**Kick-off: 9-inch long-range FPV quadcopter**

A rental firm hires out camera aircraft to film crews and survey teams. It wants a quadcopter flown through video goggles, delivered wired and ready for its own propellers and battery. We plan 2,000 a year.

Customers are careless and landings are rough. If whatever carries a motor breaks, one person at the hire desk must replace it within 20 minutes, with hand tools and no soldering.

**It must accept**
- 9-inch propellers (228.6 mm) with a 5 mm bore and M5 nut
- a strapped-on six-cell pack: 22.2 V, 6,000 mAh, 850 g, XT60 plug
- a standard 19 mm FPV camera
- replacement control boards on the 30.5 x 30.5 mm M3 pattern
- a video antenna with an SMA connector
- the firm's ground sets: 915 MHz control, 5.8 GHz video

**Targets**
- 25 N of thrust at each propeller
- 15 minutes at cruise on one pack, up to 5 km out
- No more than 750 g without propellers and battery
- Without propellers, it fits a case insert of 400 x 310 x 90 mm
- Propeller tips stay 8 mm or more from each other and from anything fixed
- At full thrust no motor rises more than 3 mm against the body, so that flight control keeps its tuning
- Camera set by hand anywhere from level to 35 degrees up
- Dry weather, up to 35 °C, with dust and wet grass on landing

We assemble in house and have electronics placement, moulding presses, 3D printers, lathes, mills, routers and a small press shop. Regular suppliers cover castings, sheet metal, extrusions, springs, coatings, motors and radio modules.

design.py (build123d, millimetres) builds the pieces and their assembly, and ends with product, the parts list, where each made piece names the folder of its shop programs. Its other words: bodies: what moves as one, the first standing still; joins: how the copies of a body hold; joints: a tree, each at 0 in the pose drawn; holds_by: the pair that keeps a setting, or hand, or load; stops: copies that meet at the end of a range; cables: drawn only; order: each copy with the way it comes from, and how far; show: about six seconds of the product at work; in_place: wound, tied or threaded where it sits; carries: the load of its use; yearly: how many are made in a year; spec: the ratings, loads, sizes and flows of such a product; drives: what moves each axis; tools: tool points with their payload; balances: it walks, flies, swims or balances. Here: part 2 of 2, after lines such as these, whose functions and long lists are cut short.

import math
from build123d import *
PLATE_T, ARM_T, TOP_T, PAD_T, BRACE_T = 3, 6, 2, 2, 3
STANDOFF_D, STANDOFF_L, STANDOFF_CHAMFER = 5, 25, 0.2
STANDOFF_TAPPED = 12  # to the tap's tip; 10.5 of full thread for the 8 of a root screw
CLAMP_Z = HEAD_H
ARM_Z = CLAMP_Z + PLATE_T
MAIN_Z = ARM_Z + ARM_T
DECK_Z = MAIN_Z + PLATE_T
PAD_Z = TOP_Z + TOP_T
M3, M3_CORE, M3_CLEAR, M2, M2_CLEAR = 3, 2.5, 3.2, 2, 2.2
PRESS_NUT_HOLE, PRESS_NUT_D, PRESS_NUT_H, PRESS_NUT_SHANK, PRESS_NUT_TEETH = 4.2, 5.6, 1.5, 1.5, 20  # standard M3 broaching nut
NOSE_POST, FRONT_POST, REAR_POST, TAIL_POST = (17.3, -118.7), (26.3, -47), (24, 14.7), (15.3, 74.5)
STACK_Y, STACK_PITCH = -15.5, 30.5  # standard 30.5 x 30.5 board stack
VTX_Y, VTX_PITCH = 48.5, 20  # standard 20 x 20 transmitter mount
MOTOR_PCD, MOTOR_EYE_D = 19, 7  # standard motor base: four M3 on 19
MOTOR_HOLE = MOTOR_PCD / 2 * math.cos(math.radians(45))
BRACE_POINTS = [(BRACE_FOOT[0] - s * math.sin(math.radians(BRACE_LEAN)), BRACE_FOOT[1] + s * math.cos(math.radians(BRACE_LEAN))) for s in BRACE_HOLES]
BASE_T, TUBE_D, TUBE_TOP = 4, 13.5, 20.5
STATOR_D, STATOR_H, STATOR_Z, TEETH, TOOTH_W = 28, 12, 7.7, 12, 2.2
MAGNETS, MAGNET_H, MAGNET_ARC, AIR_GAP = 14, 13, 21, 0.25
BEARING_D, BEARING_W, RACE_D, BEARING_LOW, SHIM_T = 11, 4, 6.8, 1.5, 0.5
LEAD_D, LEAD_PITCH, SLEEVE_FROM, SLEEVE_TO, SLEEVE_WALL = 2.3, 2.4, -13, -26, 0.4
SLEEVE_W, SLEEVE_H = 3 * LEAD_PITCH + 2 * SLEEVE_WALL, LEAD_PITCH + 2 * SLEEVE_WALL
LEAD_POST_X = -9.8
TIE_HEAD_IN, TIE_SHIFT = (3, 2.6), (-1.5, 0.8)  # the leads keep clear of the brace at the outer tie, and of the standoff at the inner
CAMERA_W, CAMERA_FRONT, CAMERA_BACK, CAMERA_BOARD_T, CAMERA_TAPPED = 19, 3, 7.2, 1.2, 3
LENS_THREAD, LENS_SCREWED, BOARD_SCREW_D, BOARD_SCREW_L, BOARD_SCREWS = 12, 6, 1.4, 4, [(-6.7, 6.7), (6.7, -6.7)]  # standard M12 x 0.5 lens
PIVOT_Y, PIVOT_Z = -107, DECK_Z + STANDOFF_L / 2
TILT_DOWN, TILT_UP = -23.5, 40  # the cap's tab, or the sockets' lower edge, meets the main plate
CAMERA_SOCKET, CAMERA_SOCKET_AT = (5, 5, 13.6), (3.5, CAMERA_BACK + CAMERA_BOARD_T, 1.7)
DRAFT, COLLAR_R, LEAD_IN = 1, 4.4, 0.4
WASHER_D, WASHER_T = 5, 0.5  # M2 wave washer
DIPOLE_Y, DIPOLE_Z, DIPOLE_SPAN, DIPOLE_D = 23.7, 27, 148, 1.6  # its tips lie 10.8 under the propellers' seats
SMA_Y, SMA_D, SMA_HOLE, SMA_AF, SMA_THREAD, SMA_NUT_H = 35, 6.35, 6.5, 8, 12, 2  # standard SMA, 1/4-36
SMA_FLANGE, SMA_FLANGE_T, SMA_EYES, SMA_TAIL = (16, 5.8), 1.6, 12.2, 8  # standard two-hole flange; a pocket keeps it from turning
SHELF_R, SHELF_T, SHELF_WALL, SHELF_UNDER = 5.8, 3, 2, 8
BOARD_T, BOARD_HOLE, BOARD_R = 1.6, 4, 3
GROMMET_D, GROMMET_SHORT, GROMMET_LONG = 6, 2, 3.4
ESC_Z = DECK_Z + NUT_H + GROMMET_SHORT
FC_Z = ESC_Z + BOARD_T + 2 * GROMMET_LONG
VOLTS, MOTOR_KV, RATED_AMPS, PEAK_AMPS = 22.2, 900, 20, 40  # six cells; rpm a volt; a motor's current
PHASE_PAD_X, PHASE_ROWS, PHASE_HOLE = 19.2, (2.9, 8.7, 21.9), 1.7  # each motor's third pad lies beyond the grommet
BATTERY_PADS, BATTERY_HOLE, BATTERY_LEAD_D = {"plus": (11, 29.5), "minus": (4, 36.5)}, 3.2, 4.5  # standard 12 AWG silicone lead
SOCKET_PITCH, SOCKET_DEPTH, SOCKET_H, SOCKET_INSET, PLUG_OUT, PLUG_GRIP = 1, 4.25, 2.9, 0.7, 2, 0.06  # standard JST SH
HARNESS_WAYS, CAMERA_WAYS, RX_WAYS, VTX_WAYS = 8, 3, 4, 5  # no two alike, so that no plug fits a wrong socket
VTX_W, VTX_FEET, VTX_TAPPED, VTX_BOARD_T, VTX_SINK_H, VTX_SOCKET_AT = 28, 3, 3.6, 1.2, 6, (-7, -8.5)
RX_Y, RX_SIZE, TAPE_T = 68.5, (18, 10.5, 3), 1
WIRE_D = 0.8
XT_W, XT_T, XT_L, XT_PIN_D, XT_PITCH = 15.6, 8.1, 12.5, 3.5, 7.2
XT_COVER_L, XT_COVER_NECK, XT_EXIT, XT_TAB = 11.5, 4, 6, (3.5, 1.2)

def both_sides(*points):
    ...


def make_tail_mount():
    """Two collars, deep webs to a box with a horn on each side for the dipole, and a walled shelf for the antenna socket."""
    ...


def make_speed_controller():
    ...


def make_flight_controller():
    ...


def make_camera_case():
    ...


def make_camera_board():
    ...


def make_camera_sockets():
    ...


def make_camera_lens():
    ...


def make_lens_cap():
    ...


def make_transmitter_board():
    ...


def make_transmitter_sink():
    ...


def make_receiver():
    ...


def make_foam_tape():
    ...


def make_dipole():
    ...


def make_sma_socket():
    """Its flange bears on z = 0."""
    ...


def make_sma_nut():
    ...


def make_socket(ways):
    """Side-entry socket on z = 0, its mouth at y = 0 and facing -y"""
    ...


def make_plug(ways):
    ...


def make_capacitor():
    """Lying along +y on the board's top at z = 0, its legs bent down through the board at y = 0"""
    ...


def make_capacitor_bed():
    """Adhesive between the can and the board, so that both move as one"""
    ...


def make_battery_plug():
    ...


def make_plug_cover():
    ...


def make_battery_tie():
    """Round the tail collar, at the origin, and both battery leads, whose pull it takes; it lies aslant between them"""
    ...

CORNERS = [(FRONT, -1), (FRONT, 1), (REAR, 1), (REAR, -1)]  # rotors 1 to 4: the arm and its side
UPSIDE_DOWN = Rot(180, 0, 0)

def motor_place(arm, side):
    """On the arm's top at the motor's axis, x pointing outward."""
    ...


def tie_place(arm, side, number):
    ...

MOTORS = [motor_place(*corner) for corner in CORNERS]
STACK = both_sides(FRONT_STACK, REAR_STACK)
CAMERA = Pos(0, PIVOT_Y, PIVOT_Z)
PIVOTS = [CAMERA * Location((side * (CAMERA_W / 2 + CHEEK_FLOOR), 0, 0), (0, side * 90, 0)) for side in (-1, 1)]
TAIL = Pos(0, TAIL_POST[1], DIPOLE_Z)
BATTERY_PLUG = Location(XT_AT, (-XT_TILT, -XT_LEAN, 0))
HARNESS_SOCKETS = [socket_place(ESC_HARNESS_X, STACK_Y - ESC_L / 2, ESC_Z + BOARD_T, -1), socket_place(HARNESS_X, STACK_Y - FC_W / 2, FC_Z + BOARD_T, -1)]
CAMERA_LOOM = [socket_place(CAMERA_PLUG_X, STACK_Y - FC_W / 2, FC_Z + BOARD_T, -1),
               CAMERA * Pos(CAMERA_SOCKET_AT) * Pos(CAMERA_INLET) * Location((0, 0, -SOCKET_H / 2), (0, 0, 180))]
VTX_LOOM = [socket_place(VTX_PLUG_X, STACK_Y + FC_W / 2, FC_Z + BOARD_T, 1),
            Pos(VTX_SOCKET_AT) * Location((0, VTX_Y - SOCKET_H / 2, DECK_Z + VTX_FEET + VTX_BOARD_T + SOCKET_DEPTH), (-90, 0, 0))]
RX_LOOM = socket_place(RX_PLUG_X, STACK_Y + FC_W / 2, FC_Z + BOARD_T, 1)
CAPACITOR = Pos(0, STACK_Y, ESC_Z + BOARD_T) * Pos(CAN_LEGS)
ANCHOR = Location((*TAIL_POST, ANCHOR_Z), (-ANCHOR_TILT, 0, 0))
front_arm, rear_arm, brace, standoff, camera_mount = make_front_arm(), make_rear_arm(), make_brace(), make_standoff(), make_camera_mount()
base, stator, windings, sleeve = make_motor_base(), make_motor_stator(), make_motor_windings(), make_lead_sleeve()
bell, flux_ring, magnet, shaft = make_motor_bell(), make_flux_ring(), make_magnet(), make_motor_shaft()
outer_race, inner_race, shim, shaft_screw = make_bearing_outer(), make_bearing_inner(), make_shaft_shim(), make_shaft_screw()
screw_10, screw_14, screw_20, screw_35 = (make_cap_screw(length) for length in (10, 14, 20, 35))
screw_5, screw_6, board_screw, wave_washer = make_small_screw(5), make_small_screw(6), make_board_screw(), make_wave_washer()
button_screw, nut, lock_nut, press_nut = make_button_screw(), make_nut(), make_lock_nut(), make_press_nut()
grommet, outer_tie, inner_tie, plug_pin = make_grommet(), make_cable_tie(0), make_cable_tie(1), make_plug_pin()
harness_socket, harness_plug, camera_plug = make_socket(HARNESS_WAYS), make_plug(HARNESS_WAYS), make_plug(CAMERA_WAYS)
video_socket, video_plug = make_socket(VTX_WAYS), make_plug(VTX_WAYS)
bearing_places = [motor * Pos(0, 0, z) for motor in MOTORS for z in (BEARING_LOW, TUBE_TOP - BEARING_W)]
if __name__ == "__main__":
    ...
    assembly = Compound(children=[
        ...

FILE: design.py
        *[Pos(*p, ARM_Z) * UPSIDE_DOWN * lock_nut for p in both_sides(*BRACE_POINTS)],  # Brace nut
        *[motor * base for motor in MOTORS],  # Motor base
        *[motor * stator for motor in MOTORS],  # Motor stator
        *[motor * windings for motor in MOTORS],  # Motor windings
        *[motor * sleeve for motor in MOTORS],  # Lead sleeve
        *[place * outer_race for place in bearing_places],  # Motor bearing outer ring
        *[place * inner_race for place in bearing_places],  # Motor bearing inner ring
        *[motor * bell for motor in MOTORS],  # Motor bell
        *[motor * flux_ring for motor in MOTORS],  # Flux ring
        *[motor * Rot(0, 0, k * 360 / MAGNETS) * magnet for motor in MOTORS for k in range(MAGNETS)],  # Motor magnet
        *[motor * shaft for motor in MOTORS],  # Motor shaft
        *[motor * shim for motor in MOTORS],  # Shaft shim
        *[motor * Pos(0, 0, BEARING_LOW - SHIM_T) * UPSIDE_DOWN * shaft_screw for motor in MOTORS],  # Shaft screw
        *[motor * Rot(0, 0, 45 + 90 * k) * Pos(MOTOR_PCD / 2, 0, -ARM_T) * UPSIDE_DOWN * screw_10 for motor in MOTORS for k in range(4)],  # Motor screw
        *[tie_place(*corner, 0) * outer_tie for corner in CORNERS],  # Outer cable tie
        *[tie_place(*corner, 1) * inner_tie for corner in CORNERS],  # Inner cable tie
        *[Pos(*p, CLAMP_Z) * UPSIDE_DOWN * screw_35 for p in STACK],  # Stack screw
        *[Pos(*p, DECK_Z) * nut for p in STACK],  # Stack nut
        *[Pos(*p, ESC_Z) * grommet for p in STACK],  # Grommet
        *[Pos(*p, FC_Z + BOARD_T) * UPSIDE_DOWN * grommet for p in STACK],  # Grommet
        *[Pos(*p, FC_Z + BOARD_T + GROMMET_SHORT) * lock_nut for p in STACK],  # Stack lock nut
        Pos(0, STACK_Y, ESC_Z) * make_speed_controller(),  # Speed controller-1
        Pos(0, STACK_Y, FC_Z) * make_flight_controller(),  # Flight controller-1
        CAPACITOR * make_capacitor(),  # Capacitor-1
        CAPACITOR * make_capacitor_bed(),  # Capacitor bed-1
        ANCHOR * make_battery_tie(),  # Battery tie-1
        *[place * harness_socket for place in HARNESS_SOCKETS],  # Harness socket
        *[place * harness_plug for place in HARNESS_SOCKETS],  # Harness plug
        RX_LOOM * make_socket(RX_WAYS),  # Loom socket-1
        RX_LOOM * make_plug(RX_WAYS),  # Loom plug-1
        CAMERA_LOOM[0] * make_socket(CAMERA_WAYS),  # Camera loom socket-1
        *[place * camera_plug for place in CAMERA_LOOM],  # Camera loom plug
        VTX_LOOM[0] * video_socket,  # Video loom socket-1
        VTX_LOOM[1] * video_socket,  # Transmitter socket-1
        *[place * video_plug for place in VTX_LOOM],  # Video loom plug
        Pos(0, VTX_Y, DECK_Z) * make_transmitter_board(),  # Transmitter board-1
        Pos(0, VTX_Y, DECK_Z) * make_transmitter_sink(),  # Transmitter heat sink-1
        *[Pos(0, VTX_Y, MAIN_Z) * place * UPSIDE_DOWN * screw_6 for place in GridLocations(VTX_PITCH, VTX_PITCH, 2, 2)],  # Transmitter screw
        Pos(0, RX_Y, DECK_Z) * make_foam_tape(),  # Foam tape-1
        Pos(0, RX_Y, DECK_Z + TAPE_T) * make_receiver(),  # Receiver-1
        *[Location((side * NOSE_POST[0], NOSE_POST[1], PIVOT_Z), (0, 0 if side > 0 else 180, 0)) * camera_mount for side in (-1, 1)],  # Camera mount
        CAMERA * make_camera_case(),  # Camera case-1
        CAMERA * make_camera_board(),  # Camera board-1
        *[CAMERA * Location((x, CAMERA_BACK + CAMERA_BOARD_T, z), (-90, 0, 0)) * board_screw for x, z in BOARD_SCREWS],  # Camera board screw
        CAMERA * Pos(CAMERA_SOCKET_AT) * make_camera_sockets(),  # Camera sockets-1
        CAMERA * make_camera_lens(),  # Camera lens-1
        CAMERA * make_lens_cap(),  # Lens cap-1
        *[place * wave_washer for place in PIVOTS],  # Camera washer
        *[place * Pos(0, 0, WASHER_T) * screw_5 for place in PIVOTS],  # Camera screw
        TAIL * make_tail_mount(),  # Tail mount-1
        TAIL * Pos(0, DIPOLE_Y, 0) * make_dipole(),  # Dipole-1
        TAIL * Pos(0, SMA_Y, -SHELF_T) * make_sma_socket(),  # SMA socket-1
        TAIL * Pos(0, SMA_Y, 0) * make_sma_nut(),  # SMA nut-1
        BATTERY_PLUG * make_battery_plug(),  # Battery plug-1
        BATTERY_PLUG * make_plug_cover(),  # Battery plug cover-1
        *[BATTERY_PLUG * Pos(side * XT_PITCH / 2, 0, 0) * plug_pin for side in (-1, 1)],  # Battery plug pin
    ])


# ---------------------------------------------------------------- Wiring
def cable(d, colour, points, start, end, bodies=("frame", "frame")):
    """A smooth run through the points, which leaves along start and arrives along end."""
    points = [Vector(p) for p in points]
    ways = [Vector(start), *[(b - a).normalized() + (c - b).normalized() for a, b, c in zip(points, points[1:], points[2:])], Vector(end)]
    names = [bodies[0]] * (len(points) - 1) + [bodies[1]]
    return {"d": d, "finish": f"{colour} rubber", "through": [[name, list(p), list(way.normalized())] for name, p, way in zip(names, points, ways)]}


def motor_leads(arm, side):
    """Three phases: flat along the arm, then up over the main plate's edge, clear of it, and in to their pads."""
    place, hand, toward = motor_place(arm, side), side * arm["hand"], math.copysign(1, arm["angle"])
    outer, inner = arm["ties"]
    deck, leads = ESC_Z + BOARD_T + LEAD_D / 2, []
    for k in range(3):
        y, z = (1 - k) * LEAD_PITCH, LEAD_PITCH / 2
        along = [(LEAD_POST_X - 0.6, y, SLEEVE_H / 2), (SLEEVE_FROM - 2, y, SLEEVE_H / 2), (SLEEVE_TO, y, SLEEVE_H / 2), (SLEEVE_TO - 18, y + 0.5, z + 2), (outer + 14, y - 3.2, z + 0.6),
                 (outer + 2, y + TIE_SHIFT[0], z), (outer - 2, y + TIE_SHIFT[0], z), ((outer + 2 * inner) / 3, y + 0.5, z + arm["slack"]),
                 (inner + 4, y + TIE_SHIFT[1], z + 0.2), (inner, y + TIE_SHIFT[1], z)]
        pad = (PHASE_PAD_X, PHASE_ROWS[k], deck)
        rise = [Vector(side * x, STACK_Y + toward * reach, height) for x, reach, height in (*RISES[toward][k], pad)]
        points = [(place * Pos(u, hand * v, w)).position for u, v, w in along] + rise
        leads.append(cable(LEAD_D, "black", points, points[1] - points[0], (rise[-1] - rise[-2]).normalized() - Vector(0, 0, 0.3)))
    return leads


RISES = {-1: [[(36, 24, 14.5), (22, 16, 25.5)], [(34.5, 26.5, 15), (23, 19, 22)], [(33, 28.5, 16), (25.5, 23.5, 22)]],
         1: [[(33, 27, 15.5), (21, 14, 25.5)], [(32.5, 30.5, 15.5), (21.5, 18, 22)], [(32, 34, 15), (25.5, 26, 21)]]}


def loom(colours, start, via, end, ways, bodies=("frame", "frame")):
    """Wires side by side: from start through the points of via to end, each a pitch further along x."""
    steps = [Vector((k - (len(colours) - 1) / 2) * SOCKET_PITCH, 0, 0) for k in range(len(colours))]
    return [cable(WIRE_D, colour, [Vector(p) + step for p in (start, *via, end)], *ways, bodies) for colour, step in zip(colours, steps)]


def mouth(place):
    return (place * Pos(0, -PLUG_OUT, SOCKET_H / 2)).position


def battery_lead(side, pole, colour, slack, free):
    """From its pad through the slack part to the anchor, where the plus lead lies against the collar, and on to the plug."""
    x, y = BATTERY_PADS[pole]
    entry, cup = ((BATTERY_PLUG * Pos(side * pitch / 2, 0, z)).position for pitch, z in ((XT_EXIT, 0), (XT_PITCH - 0.6, XT_COVER_L - 4)))
    tied = (ANCHOR * Pos(-COLLAR_R - BATTERY_LEAD_D * (1 - side / 2), 0, 0)).position
    return cable(BATTERY_LEAD_D, colour, [(x, STACK_Y + y, ESC_Z + BOARD_T + BATTERY_LEAD_D / 2), *slack, tied, *free, entry, cup], (0, 1, 0.05), cup - entry)


RX_TOP = DECK_Z + TAPE_T + RX_SIZE[2]
AHEAD, ASTERN, DOWN = (0, -1, 0), (0, 1, 0), (0, 0, -1)
# Rails
#   Battery, 22.2 V (25.2 V full), no fuse, as is usual on such craft: XT60, two 12 AWG leads, shunts, speed controller with its 1000 uF capacitor and surge suppressor
#     14.5 A cruising; 57 A with all four motors at their rated 20 A (71 % throttle); 160 A for ten seconds at full throttle
#     The flight controller reads the shunts, shows amps and mAh, and after a burst throttles back to the 60 A that the plug bears for good
#   10 V 0.1 A and 3.3 V 0.05 A, made on the speed controller: gate drivers, the four channel controllers and the current amplifier
#   Battery, 1 A, through the harness: flight controller, which makes the three rails below
#   12 V 1 A: video transmitter.   5 V 1 A: camera, receiver, and the spare outlets for a satellite receiver and a buzzer
#   3.3 V 0.3 A: processor, inertial sensor, barometer, log memory and overlay chip
# Loads
#   Motors 1 to 4, 40 A peak: channels 1 to 4 of the speed controller (50 A each in bursts), three 18 AWG leads each, soldered; no brake, no encoder
#   Harness, 8 ways: four throttle signals, current signal, two grounds, battery.   Camera, 3 ways: 5 V, ground, video
#   Receiver, 4 ways: two serial wires, ground, 5 V; its own leads are fixed, one to the dipole
#   Transmitter, 5 ways: control, video, two grounds, 12 V; pigtail to the SMA socket.   Stop: disarm or failsafe through the receiver; the plug isolates
CABLES = [
    *[lead for corner in CORNERS for lead in motor_leads(*corner)],
    battery_lead(1, "plus", "#b3261a", [(8.5, 43, 29), (8, 55.5, 29), (8, 66.5, 29.5)], [(10.5, 81.5, 37.5), (13.5, 89, 47)]),
    battery_lead(-1, "minus", "black", [(3, 43, 29), (2.5, 55, 29), (3.5, 67.5, 29)], [(6.5, 83.5, 43), (8, 89, 48.5)]),
    *loom(["#2456b0", "#2456b0", "#e0b020", "#e07818", "white", "black", "black", "#b3261a"], mouth(HARNESS_SOCKETS[0]),
          [(-3.5, -51, 21), (-8, -58, 26), (-9, -51, 32)], mouth(HARNESS_SOCKETS[1]), (AHEAD, ASTERN)),
    *loom(["#b3261a", "black", "#e0b020"], mouth(CAMERA_LOOM[0]), [(6, -50, 27), (6, -66, 21), (6, -80, 29)], mouth(CAMERA_LOOM[1]), (AHEAD, AHEAD), ("frame", "camera")),
    *loom(["#b3261a", "black", "black", "#e0b020", "white"], mouth(VTX_LOOM[0]), [(-5.5, 11.5, 34.8), (-6.5, 22, 36), (-7, 35, 35)], mouth(VTX_LOOM[1]), (ASTERN, DOWN)),
    *loom(["#b3261a", "black", "#2e8b3d", "white"], mouth(RX_LOOM), [(4, 16, 33), (1.5, 36, 35), (-1.5, 52, 33), (-2, 64, 27.5)], (-2, RX_Y - 1.5, RX_TOP), (ASTERN, DOWN)),
    cable(1.8, "black", [(2, VTX_Y + VTX_W / 2 - 1, 21.5), (1.5, 74, 21), (0, 88, 12.5), (0, 100.5, 7), (0, TAIL_POST[1] + SMA_Y, DIPOLE_Z - SHELF_T - SMA_TAIL)], ASTERN, (0, 0, 1)),
    cable(1.2, "black", [(4.5, RX_Y + 2, RX_TOP + 0.6), (4, 81, 20), (1.5, 92.5, 18), (0, TAIL_POST[1] + DIPOLE_Y, DIPOLE_Z - 2.75)], ASTERN, (0, 0, 1)),
]


# ---------------------------------------------------------------- The product
def copies(name, count, first=1):
    return [f"{name}-{k}" for k in range(first, first + count)]


def tapped(d, pitch, start, end, male=False):
    return {"male": male, "d": d, "pitch": pitch, "from": list(start), "to": list(end)}


def rotor(n):
    return [*(f"{name}-{n}" for name in ("Motor bell", "Flux ring", "Motor shaft", "Shaft shim", "Shaft screw")),
            *copies("Motor bearing inner ring", 2, 2 * n - 1), *copies("Motor magnet", MAGNETS, MAGNETS * (n - 1) + 1)]


def motor(n):
    return [*(f"{name}-{n}" for name in ("Motor base", "Motor stator", "Motor windings", "Lead sleeve")), *copies("Motor bearing outer ring", 2, 2 * n - 1), *rotor(n)]


def bought(name, material, finish, grams, **more):
    return {"bought": name, "material": material, "finish": finish, "grams": grams, **more}


def put(what, way, travel):
    return {"put": what, "from": list(way), "travel": travel}


CARBON = "carbon-fibre epoxy plate T700, 3K twill faces, plies 0/90 along x"
LAMINATE = {"material": CARBON, "finish": "#1d1d1e plastic"}
MOTOR = f"brushless outrunner motor 2812, {MOTOR_KV} KV, 6S, {PEAK_AMPS} A, shaft 5 with M5 thread"
FPV_CAMERA = "analogue FPV camera 19 mm, 5 V 0.6 W, with brass M2 inserts and lens cap"
TRANSMITTER = "video transmitter 5.8 GHz 2.5 W, 12 V 10 W, 20 x 20"
XT60 = "XT60H battery plug 60 A with cover"
CAMERA_PARTS = ["Camera case-1", "Camera board-1", *copies("Camera board screw", 2), "Camera sockets-1", "Camera lens-1", "Lens cap-1"]
POSTS = list(zip(copies("Root screw", 4) + copies("Lower screw", 4), copies("Standoff", 6) + copies("Nose standoff", 2)))
LOCKED = [*zip(copies("Motor screw", 16), sorted(copies("Motor base", 4) * 4)), *zip(copies("Arm screw", 4), copies("Press nut", 4)), *POSTS]  # the top screws stay dry, so they let go first
ARMS = list(zip(copies("Front arm", 2) + copies("Rear arm", 2), ("Arm screw-1", "Arm screw-2", "Arm screw-4", "Arm screw-3"), MOTORS))
PLUGS = [("Harness plug-1", "Harness socket-1"), ("Harness plug-2", "Harness socket-2"), ("Loom plug-1", "Loom socket-1"), ("Camera loom plug-1", "Camera loom socket-1"),
         ("Camera loom plug-2", "Camera sockets-1"), ("Video loom plug-1", "Video loom socket-1"), ("Video loom plug-2", "Transmitter socket-1")]
FC_SOCKETS = ["Harness socket-2", "Loom socket-1", "Camera loom socket-1", "Video loom socket-1"]
UP = (0, 0, 1)
ROTOR_SPEED = MOTOR_KV * VOLTS * 6  # degrees a second, without a propeller
RATED, PEAK = (round(amps * 30 / (math.pi * MOTOR_KV), 2) for amps in (RATED_AMPS, PEAK_AMPS))  # N m
THRUST = 25  # N a motor at its peak current, on a 9-inch propeller
BATTERY_KG, CRAFT_KG = 0.85, 0.74  # the craft with its propellers

product = {
    "name": "9-inch FPV quadcopter",
    "yearly": 2000,
    "pieces": {
        "Main plate": {"folder": "main_plate", **LAMINATE},
        "Clamp plate": {"folder": "clamp_plate", **LAMINATE},
        "Top plate": {"folder": "top_plate", **LAMINATE, "finish": "#2e2e2d plastic"},
        "Front arm": {"folder": "front_arm", **LAMINATE},
        "Rear arm": {"folder": "rear_arm", **LAMINATE},
        "Brace": {"folder": "brace", **LAMINATE, "finish": "#2e2e2d plastic"},
        "Battery pad": {"folder": "battery_pad", "material": "rubber EPDM", "finish": "#1b1c1c rubber"},
        **{name: {"folder": "standoff", "material": "aluminium 6061-T6", "finish": finish,
                  "threads": [tapped(M3, 0.5, (0, 0, 0), (0, 0, STANDOFF_TAPPED)), tapped(M3, 0.5, (0, 0, STANDOFF_L), (0, 0, STANDOFF_L - STANDOFF_TAPPED))]}
           for name, finish in (("Standoff", "black anodised"), ("Nose standoff", "aluminium"))},
        "Camera mount": {"folder": "camera_mount", "material": "TPU", "finish": "black plastic"},
        "Tail mount": {"folder": "tail_mount", "material": "TPU", "finish": "black plastic"},
        "Speed controller": {"folder": "speed_controller", "material": "FR4", "finish": "black plastic"},
        "Flight controller": {"folder": "flight_controller", "material": "FR4", "finish": "black plastic"},
        "Motor base": bought(MOTOR, "aluminium 7075", "black anodised", 6,
                             threads=[tapped(M3, 0.5, (x, y, 0), (x, y, BASE_T)) for x in (-MOTOR_HOLE, MOTOR_HOLE) for y in (-MOTOR_HOLE, MOTOR_HOLE)]),
        "Motor stator": bought(MOTOR, "silicon steel", "#27402f paint", 17),
        "Motor windings": bought(MOTOR, "enamelled copper", "#63361b paint", 11),
        "Lead sleeve": bought(MOTOR, "polyolefin", "#222222 rubber", 0.1),
        "Motor bearing outer ring": bought(MOTOR, "bearing steel", "steel", 1.1),
        "Motor bearing inner ring": bought(MOTOR, "bearing steel", "steel", 0.4),
        "Motor bell": bought(MOTOR, "aluminium 7075", "black anodised", 4),
        "Flux ring": bought(MOTOR, "steel", "#242527 paint", 13),
        "Motor magnet": bought(MOTOR, "neodymium N52H", "nickel", 0.9),
        "Motor shaft": bought(MOTOR, "stainless steel", "stainless steel", 4.7),  # its M5 thread, empty until a propeller nut goes on, is drawn plain
        "Shaft shim": bought(MOTOR, "brass", "brass", 0.1),
        "Shaft screw": bought(MOTOR, "steel", "blackened steel", 0.4),
        "Camera case": bought(FPV_CAMERA, "ABS", "black plastic", 2.5,
                              threads=[tapped(M2, 0.4, (side * CAMERA_W / 2, 0, 0), (side * (CAMERA_W / 2 - CAMERA_TAPPED), 0, 0)) for side in (-1, 1)]
                              + [tapped(BOARD_SCREW_D, 0.3, (x, CAMERA_BACK, z), (x, CAMERA_BACK - BOARD_SCREW_L, z)) for x, z in BOARD_SCREWS]
                              + [tapped(LENS_THREAD, 0.5, (0, -CAMERA_FRONT, 0), (0, CAMERA_BACK, 0))]),
        "Camera board screw": bought(FPV_CAMERA, "steel", "blackened steel", 0.05, threads=[tapped(BOARD_SCREW_D, 0.3, (0, 0, 0), (0, 0, -BOARD_SCREW_L), True)]),
        "Camera board": bought(FPV_CAMERA, "FR4", "#77735a plastic", 1.8),
        "Camera sockets": bought(FPV_CAMERA, "PA66", "#cfc6a0 plastic", 0.4),
        "Camera lens": bought(FPV_CAMERA, "glass and aluminium", "black anodised", 3.5,
                              threads=[tapped(LENS_THREAD, 0.5, (0, -CAMERA_FRONT, 0), (0, LENS_SCREWED - CAMERA_FRONT, 0), True)]),
        "Lens cap": bought(FPV_CAMERA, "LDPE", "#1c1d1f plastic", 0.4),
        "Transmitter board": bought(TRANSMITTER, "FR4", "#14305c plastic", 6,
                                    threads=[tapped(M2, 0.4, (x, y, 0), (x, y, VTX_TAPPED)) for x in (-VTX_PITCH / 2, VTX_PITCH / 2) for y in (-VTX_PITCH / 2, VTX_PITCH / 2)]),
        "Transmitter socket": bought(TRANSMITTER, "PA9T", "#e6dfc8 plastic", 0.1),
        "Transmitter heat sink": bought(TRANSMITTER, "aluminium", "black anodised", 7),
        "Receiver": bought("radio receiver 915 MHz, 5 V 0.5 W, in heat-shrink", "FR4", "#8c8672 plastic", 1.2),
        "Foam tape": bought("double-sided foam pad 16 x 8.5 x 1", "foam", "grey rubber", 0.1),
        "Dipole": bought("T dipole antenna 915 MHz with U.FL lead", "sleeved wire", "black plastic", 3.4),
        "SMA socket": bought("SMA socket with two-hole flange, long thread and RG178 pigtail", "brass", "gold", 4, threads=[tapped(SMA_D, 0.706, (0, 0, SMA_THREAD), (0, 0, 0), True)]),
        "SMA nut": bought("SMA nut 1/4-36", "brass", "gold", 0.4, threads=[tapped(SMA_D, 0.706, (0, 0, 0), (0, 0, SMA_NUT_H))]),
        "Capacitor": bought("electrolytic capacitor 1000 uF 35 V, low ESR, 12.5 x 20", "aluminium", "black plastic", 3.8),
        "Capacitor bed": bought("neutral-cure adhesive sealant for circuit boards", "MS polymer", "white rubber", 0.2),
        **{f"{name} {part}": bought(f"JST SH {part}, {ways} ways", material, finish, 0.1)
           for name, ways in (("Harness", HARNESS_WAYS), ("Loom", RX_WAYS), ("Camera loom", CAMERA_WAYS), ("Video loom", VTX_WAYS))
           for part, material, finish in (("socket", "PA9T", "#e6dfc8 plastic"), ("plug", "PBT", "#e6dfc8 plastic"))},
        "Battery plug": bought(XT60, "PA66", "#e0a010 plastic", 1.6),
        "Battery plug cover": bought(XT60, "PA66", "#2b2b2b plastic", 0.8),
        "Battery plug pin": bought(XT60, "brass", "gold", 1),
        "Stack screw": bought("socket cap screw M3 x 35, threaded to the head", "stainless steel", "stainless steel", 2.2, threads=[tapped(M3, 0.5, (0, 0, 0), (0, 0, -35), True)]),
        "Press nut": bought("broaching nut M3 for laminate, knurled shank 4.7 x 1.5 for a 4.2 hole (PEM KFS2-M3)", "stainless steel", "stainless steel", 0.3,
                            threads=[tapped(M3, 0.5, (0, 0, PRESS_NUT_H), (0, 0, -PRESS_NUT_SHANK))]),
        "Grommet": bought("silicone damping grommet M3, for a 4 mm hole in a 1.6 mm board", "silicone", "#8a4fc0 rubber", 0.15),
        "Outer cable tie": bought("cable tie 2.5 x 100, nylon, 80 N", "pa66", "black plastic", 0.2, flexible=True),
        "Battery tie": bought("cable tie 2.5 x 100, nylon, 80 N", "pa66", "black plastic", 0.2, flexible=True),
        "Inner cable tie": bought("cable tie 2.5 x 100, nylon, 80 N", "pa66", "black plastic", 0.2, flexible=True),
        "Front battery strap": bought("thin hook-and-loop battery strap 16 x 300, nylon", "pa66", "black plastic", 5, flexible=True),
        "Rear battery strap": bought("thin hook-and-loop battery strap 16 x 300, nylon", "pa66", "black plastic", 5, flexible=True),
        **{name: {"bought": size, "finish": "stainless steel"} for name, size in {
            "Arm screw": "ISO4762 M3x14", "Root screw": "ISO4762 M3x20", "Brace screw": "ISO4762 M3x14",
            "Motor screw": "ISO4762 M3x10", "Lower screw": "ISO7380 M3x8", "Top screw": "ISO7380 M3x8", "Brace nut": "ISO10511 M3", "Stack nut": "ISO4032 M3",
            "Stack lock nut": "ISO10511 M3"}.items()},
        "Camera washer": {"bought": "DIN137 M2", "finish": "blackened steel"},
        "Camera screw": {"bought": "ISO4762 M2x5", "finish": "blackened steel"},
        "Transmitter screw": {"bought": "ISO4762 M2x6", "finish": "blackened steel"},
    },
    "bodies": {"frame": ["Main plate-1"], **{f"rotor {n}": rotor(n) for n in range(1, 5)}, "camera": [*CAMERA_PARTS, "Camera loom plug-2", *copies("Camera washer", 2), *copies("Camera screw", 2)]},
    "joins": [
        ["Battery pad-1", "Top plate-1", "glue"], ["Foam tape-1", "Main plate-1", "glue"], ["Receiver-1", "Foam tape-1", "glue"],
        *[[nut, "Main plate-1", "press"] for nut in copies("Press nut", 4)],
        *[[f"Camera mount-{k}", f"Nose standoff-{k}", "press"] for k in (1, 2)],
        *[["Tail mount-1", post, "press"] for post in copies("Standoff", 2, 5)], ["Dipole-1", "Tail mount-1", "snap"],
        ["Capacitor-1", "Speed controller-1", "solder"], ["Harness socket-1", "Speed controller-1", "solder"],
        ["Capacitor bed-1", "Speed controller-1", "glue"], ["Capacitor-1", "Capacitor bed-1", "glue"],
        ["Camera sockets-1", "Camera board-1", "solder"], ["Lens cap-1", "Camera lens-1", "press"],
        *[[socket, "Flight controller-1", "solder"] for socket in FC_SOCKETS],
        *[[plug, socket, "press"] for plug, socket in PLUGS],  # all plugs are held by their friction bumps and pull out by hand
        ["Battery tie-1", "Tail mount-1", "tie"],
        *[[f"{end} battery strap-1", "Top plate-1", "tie"] for end in ("Front", "Rear")],
        *[[screw, thread, "glue"] for screw, thread in LOCKED],  # medium thread locker, which a key undoes
        *[[f"{name} cable tie-{k + 1}", arm, "tie"] for name in ("Outer", "Inner") for k, arm in enumerate(copies("Front arm", 2) + copies("Rear arm", 2))],
    ],
    "joints": [
        *[{"name": f"rotor {n}", "type": "hinge", "on": "frame", "moves": f"rotor {n}", "at": list((place * Pos(0, 0, STATOR_Z)).position), "axis": [0, 0, 1]} for n, place in enumerate(MOTORS, 1)],
        {"name": "camera tilt", "type": "hinge", "on": "frame", "moves": "camera", "at": [0, PIVOT_Y, PIVOT_Z], "axis": [-1, 0, 0], "range": [TILT_DOWN, TILT_UP],
         "holds_by": ["Camera mount-2", "Camera case-1"]},
    ],
    "stops": [{"joint": "camera tilt", "at": angle, "between": [part, "Main plate-1"]} for angle, part in ((TILT_DOWN, "Lens cap-1"), (TILT_UP, "Camera sockets-1"))],
    "drives": [{"joint": f"rotor {n}", "by": [f"Motor stator-{n}", f"Motor bell-{n}"], "rated": RATED, "peak": PEAK, "speed": ROTOR_SPEED} for n in range(1, 5)],
    "tools": [{"on": "Battery pad-1", "at": [0, 0, PAD_Z + PAD_T], "payload_kg": BATTERY_KG}],  # the strapped-on battery
    "balances": True,  # it flies
    "cables": CABLES,
    "order": [
        # The stack screws pin the two plates, their nuts run on loosely; each arm slides into the gap, seats on its pin and gets its screw before it is let go
        put(["Clamp plate-1"], UP, 20),
        put(copies("Stack screw", 4), DOWN, 40),
        {"group": "deck", "steps": [{"put": ["Main plate-1"]}, put(copies("Press nut", 4), UP, 10)]},
        put(["@deck"], UP, 30),
        put(copies("Stack nut", 4), UP, 25),
        *[step for arm, screw, place in ARMS for step in (put([arm], place.x_axis.direction, 45), put([screw], DOWN, 20))],
        *[step for screw, post in POSTS for step in (put([post], UP, 30), put([screw], DOWN, 25))],  # 0.8 N m, against a spanner on the foot; then the stack nuts are tightened
        put(copies("Brace", 2), UP, 20),
        put(copies("Brace screw", 8), UP, 20),
        put(copies("Brace nut", 8), DOWN, 10),
        *[step for n in range(1, 5) for step in (put(motor(n), UP, 20), put(copies("Motor screw", 4, 4 * n - 3), DOWN, 15))],
        {"group": "transmitter", "steps": [{"put": ["Transmitter board-1", "Transmitter heat sink-1", "Transmitter socket-1"]}, put(["Video loom plug-2"], UP, 6)]},
        put(["@transmitter"], UP, 30),
        put(copies("Transmitter screw", 4), DOWN, 10),
        put(["Foam tape-1"], UP, 30),
        put(["Receiver-1"], UP, 30),
        {"group": "tail", "steps": [{"put": ["Tail mount-1"]}, put(["Dipole-1"], DOWN, 25), put(["SMA socket-1"], DOWN, 20), put(["SMA nut-1"], UP, 15)]},
        put(["@tail"], UP, 30),
        {"group": "power board", "steps": [{"put": ["Speed controller-1"]}, put(["Harness socket-1", "Capacitor bed-1"], UP, 15), put(["Capacitor-1"], UP, 15), put(copies("Grommet", 4), UP, 10)]},
        put(["@power board"], UP, 30),  # the twelve motor leads are soldered now, while their pads lie open from above

        put(["Battery plug-1", "Battery plug cover-1", *copies("Battery plug pin", 2)], UP, 20),  # it comes in with the board, on its soldered leads
        {"put": ["Battery tie-1", *copies("Outer cable tie", 4), *copies("Inner cable tie", 4)], "in_place": "tied"},
        {"group": "control board", "steps": [{"put": ["Flight controller-1"]}, put(FC_SOCKETS, UP, 10), put(copies("Grommet", 4, 5), DOWN, 10)]},
        put(["@control board"], UP, 25),
        put(copies("Stack lock nut", 4), UP, 15),
        put([*copies("Harness plug", 2), "Camera loom plug-1"], AHEAD, 6),
        put(["Loom plug-1", "Video loom plug-1"], ASTERN, 6),
        {"group": "nose", "steps": [{"put": CAMERA_PARTS}, put(["Camera loom plug-2"], ASTERN, 6), put(["Camera mount-1"], (-1, 0, 0), 15), put(["Camera mount-2"], (1, 0, 0), 15),
                                    put(["Camera washer-1"], (-1, 0, 0), 15), put(["Camera washer-2"], (1, 0, 0), 15),
                                    put(["Camera screw-1"], (-1, 0, 0), 15), put(["Camera screw-2"], (1, 0, 0), 15)]},
        put(["@nose"], UP, 30),
        put(["Top plate-1"], UP, 15),
        put(copies("Top screw", 8), UP, 15),
        put(["Battery pad-1"], UP, 10),
        {"put": ["Front battery strap-1", "Rear battery strap-1"], "in_place": "tied"},
    ],
    "show": [
        {"move": {"camera tilt": TILT_UP}, "seconds": 1},
        {"move": {"camera tilt": 25}, "seconds": 0.5},
        {"move": {f"rotor {n}": (-1) ** (n + 1) * 2160 for n in range(1, 5)}, "seconds": 4, "steady": True},
        {"move": {"camera tilt": 0}, "seconds": 0.7},
    ],
    "carries": [{"on": ["Battery pad-1"], "newtons": round(4 * THRUST * BATTERY_KG / (BATTERY_KG + CRAFT_KG))}],  # the battery at full thrust
    "spec": {
        "grams": 680,
        "volts": VOLTS,
        "loads": [{"on": base, "newtons": THRUST, "way": list(UP)} for base in copies("Motor base", 2, 2)],  # a front and a rear arm; the other two are the same pieces
        "mates": [["Speed controller-1", "holes 30.5"]],
    },
}
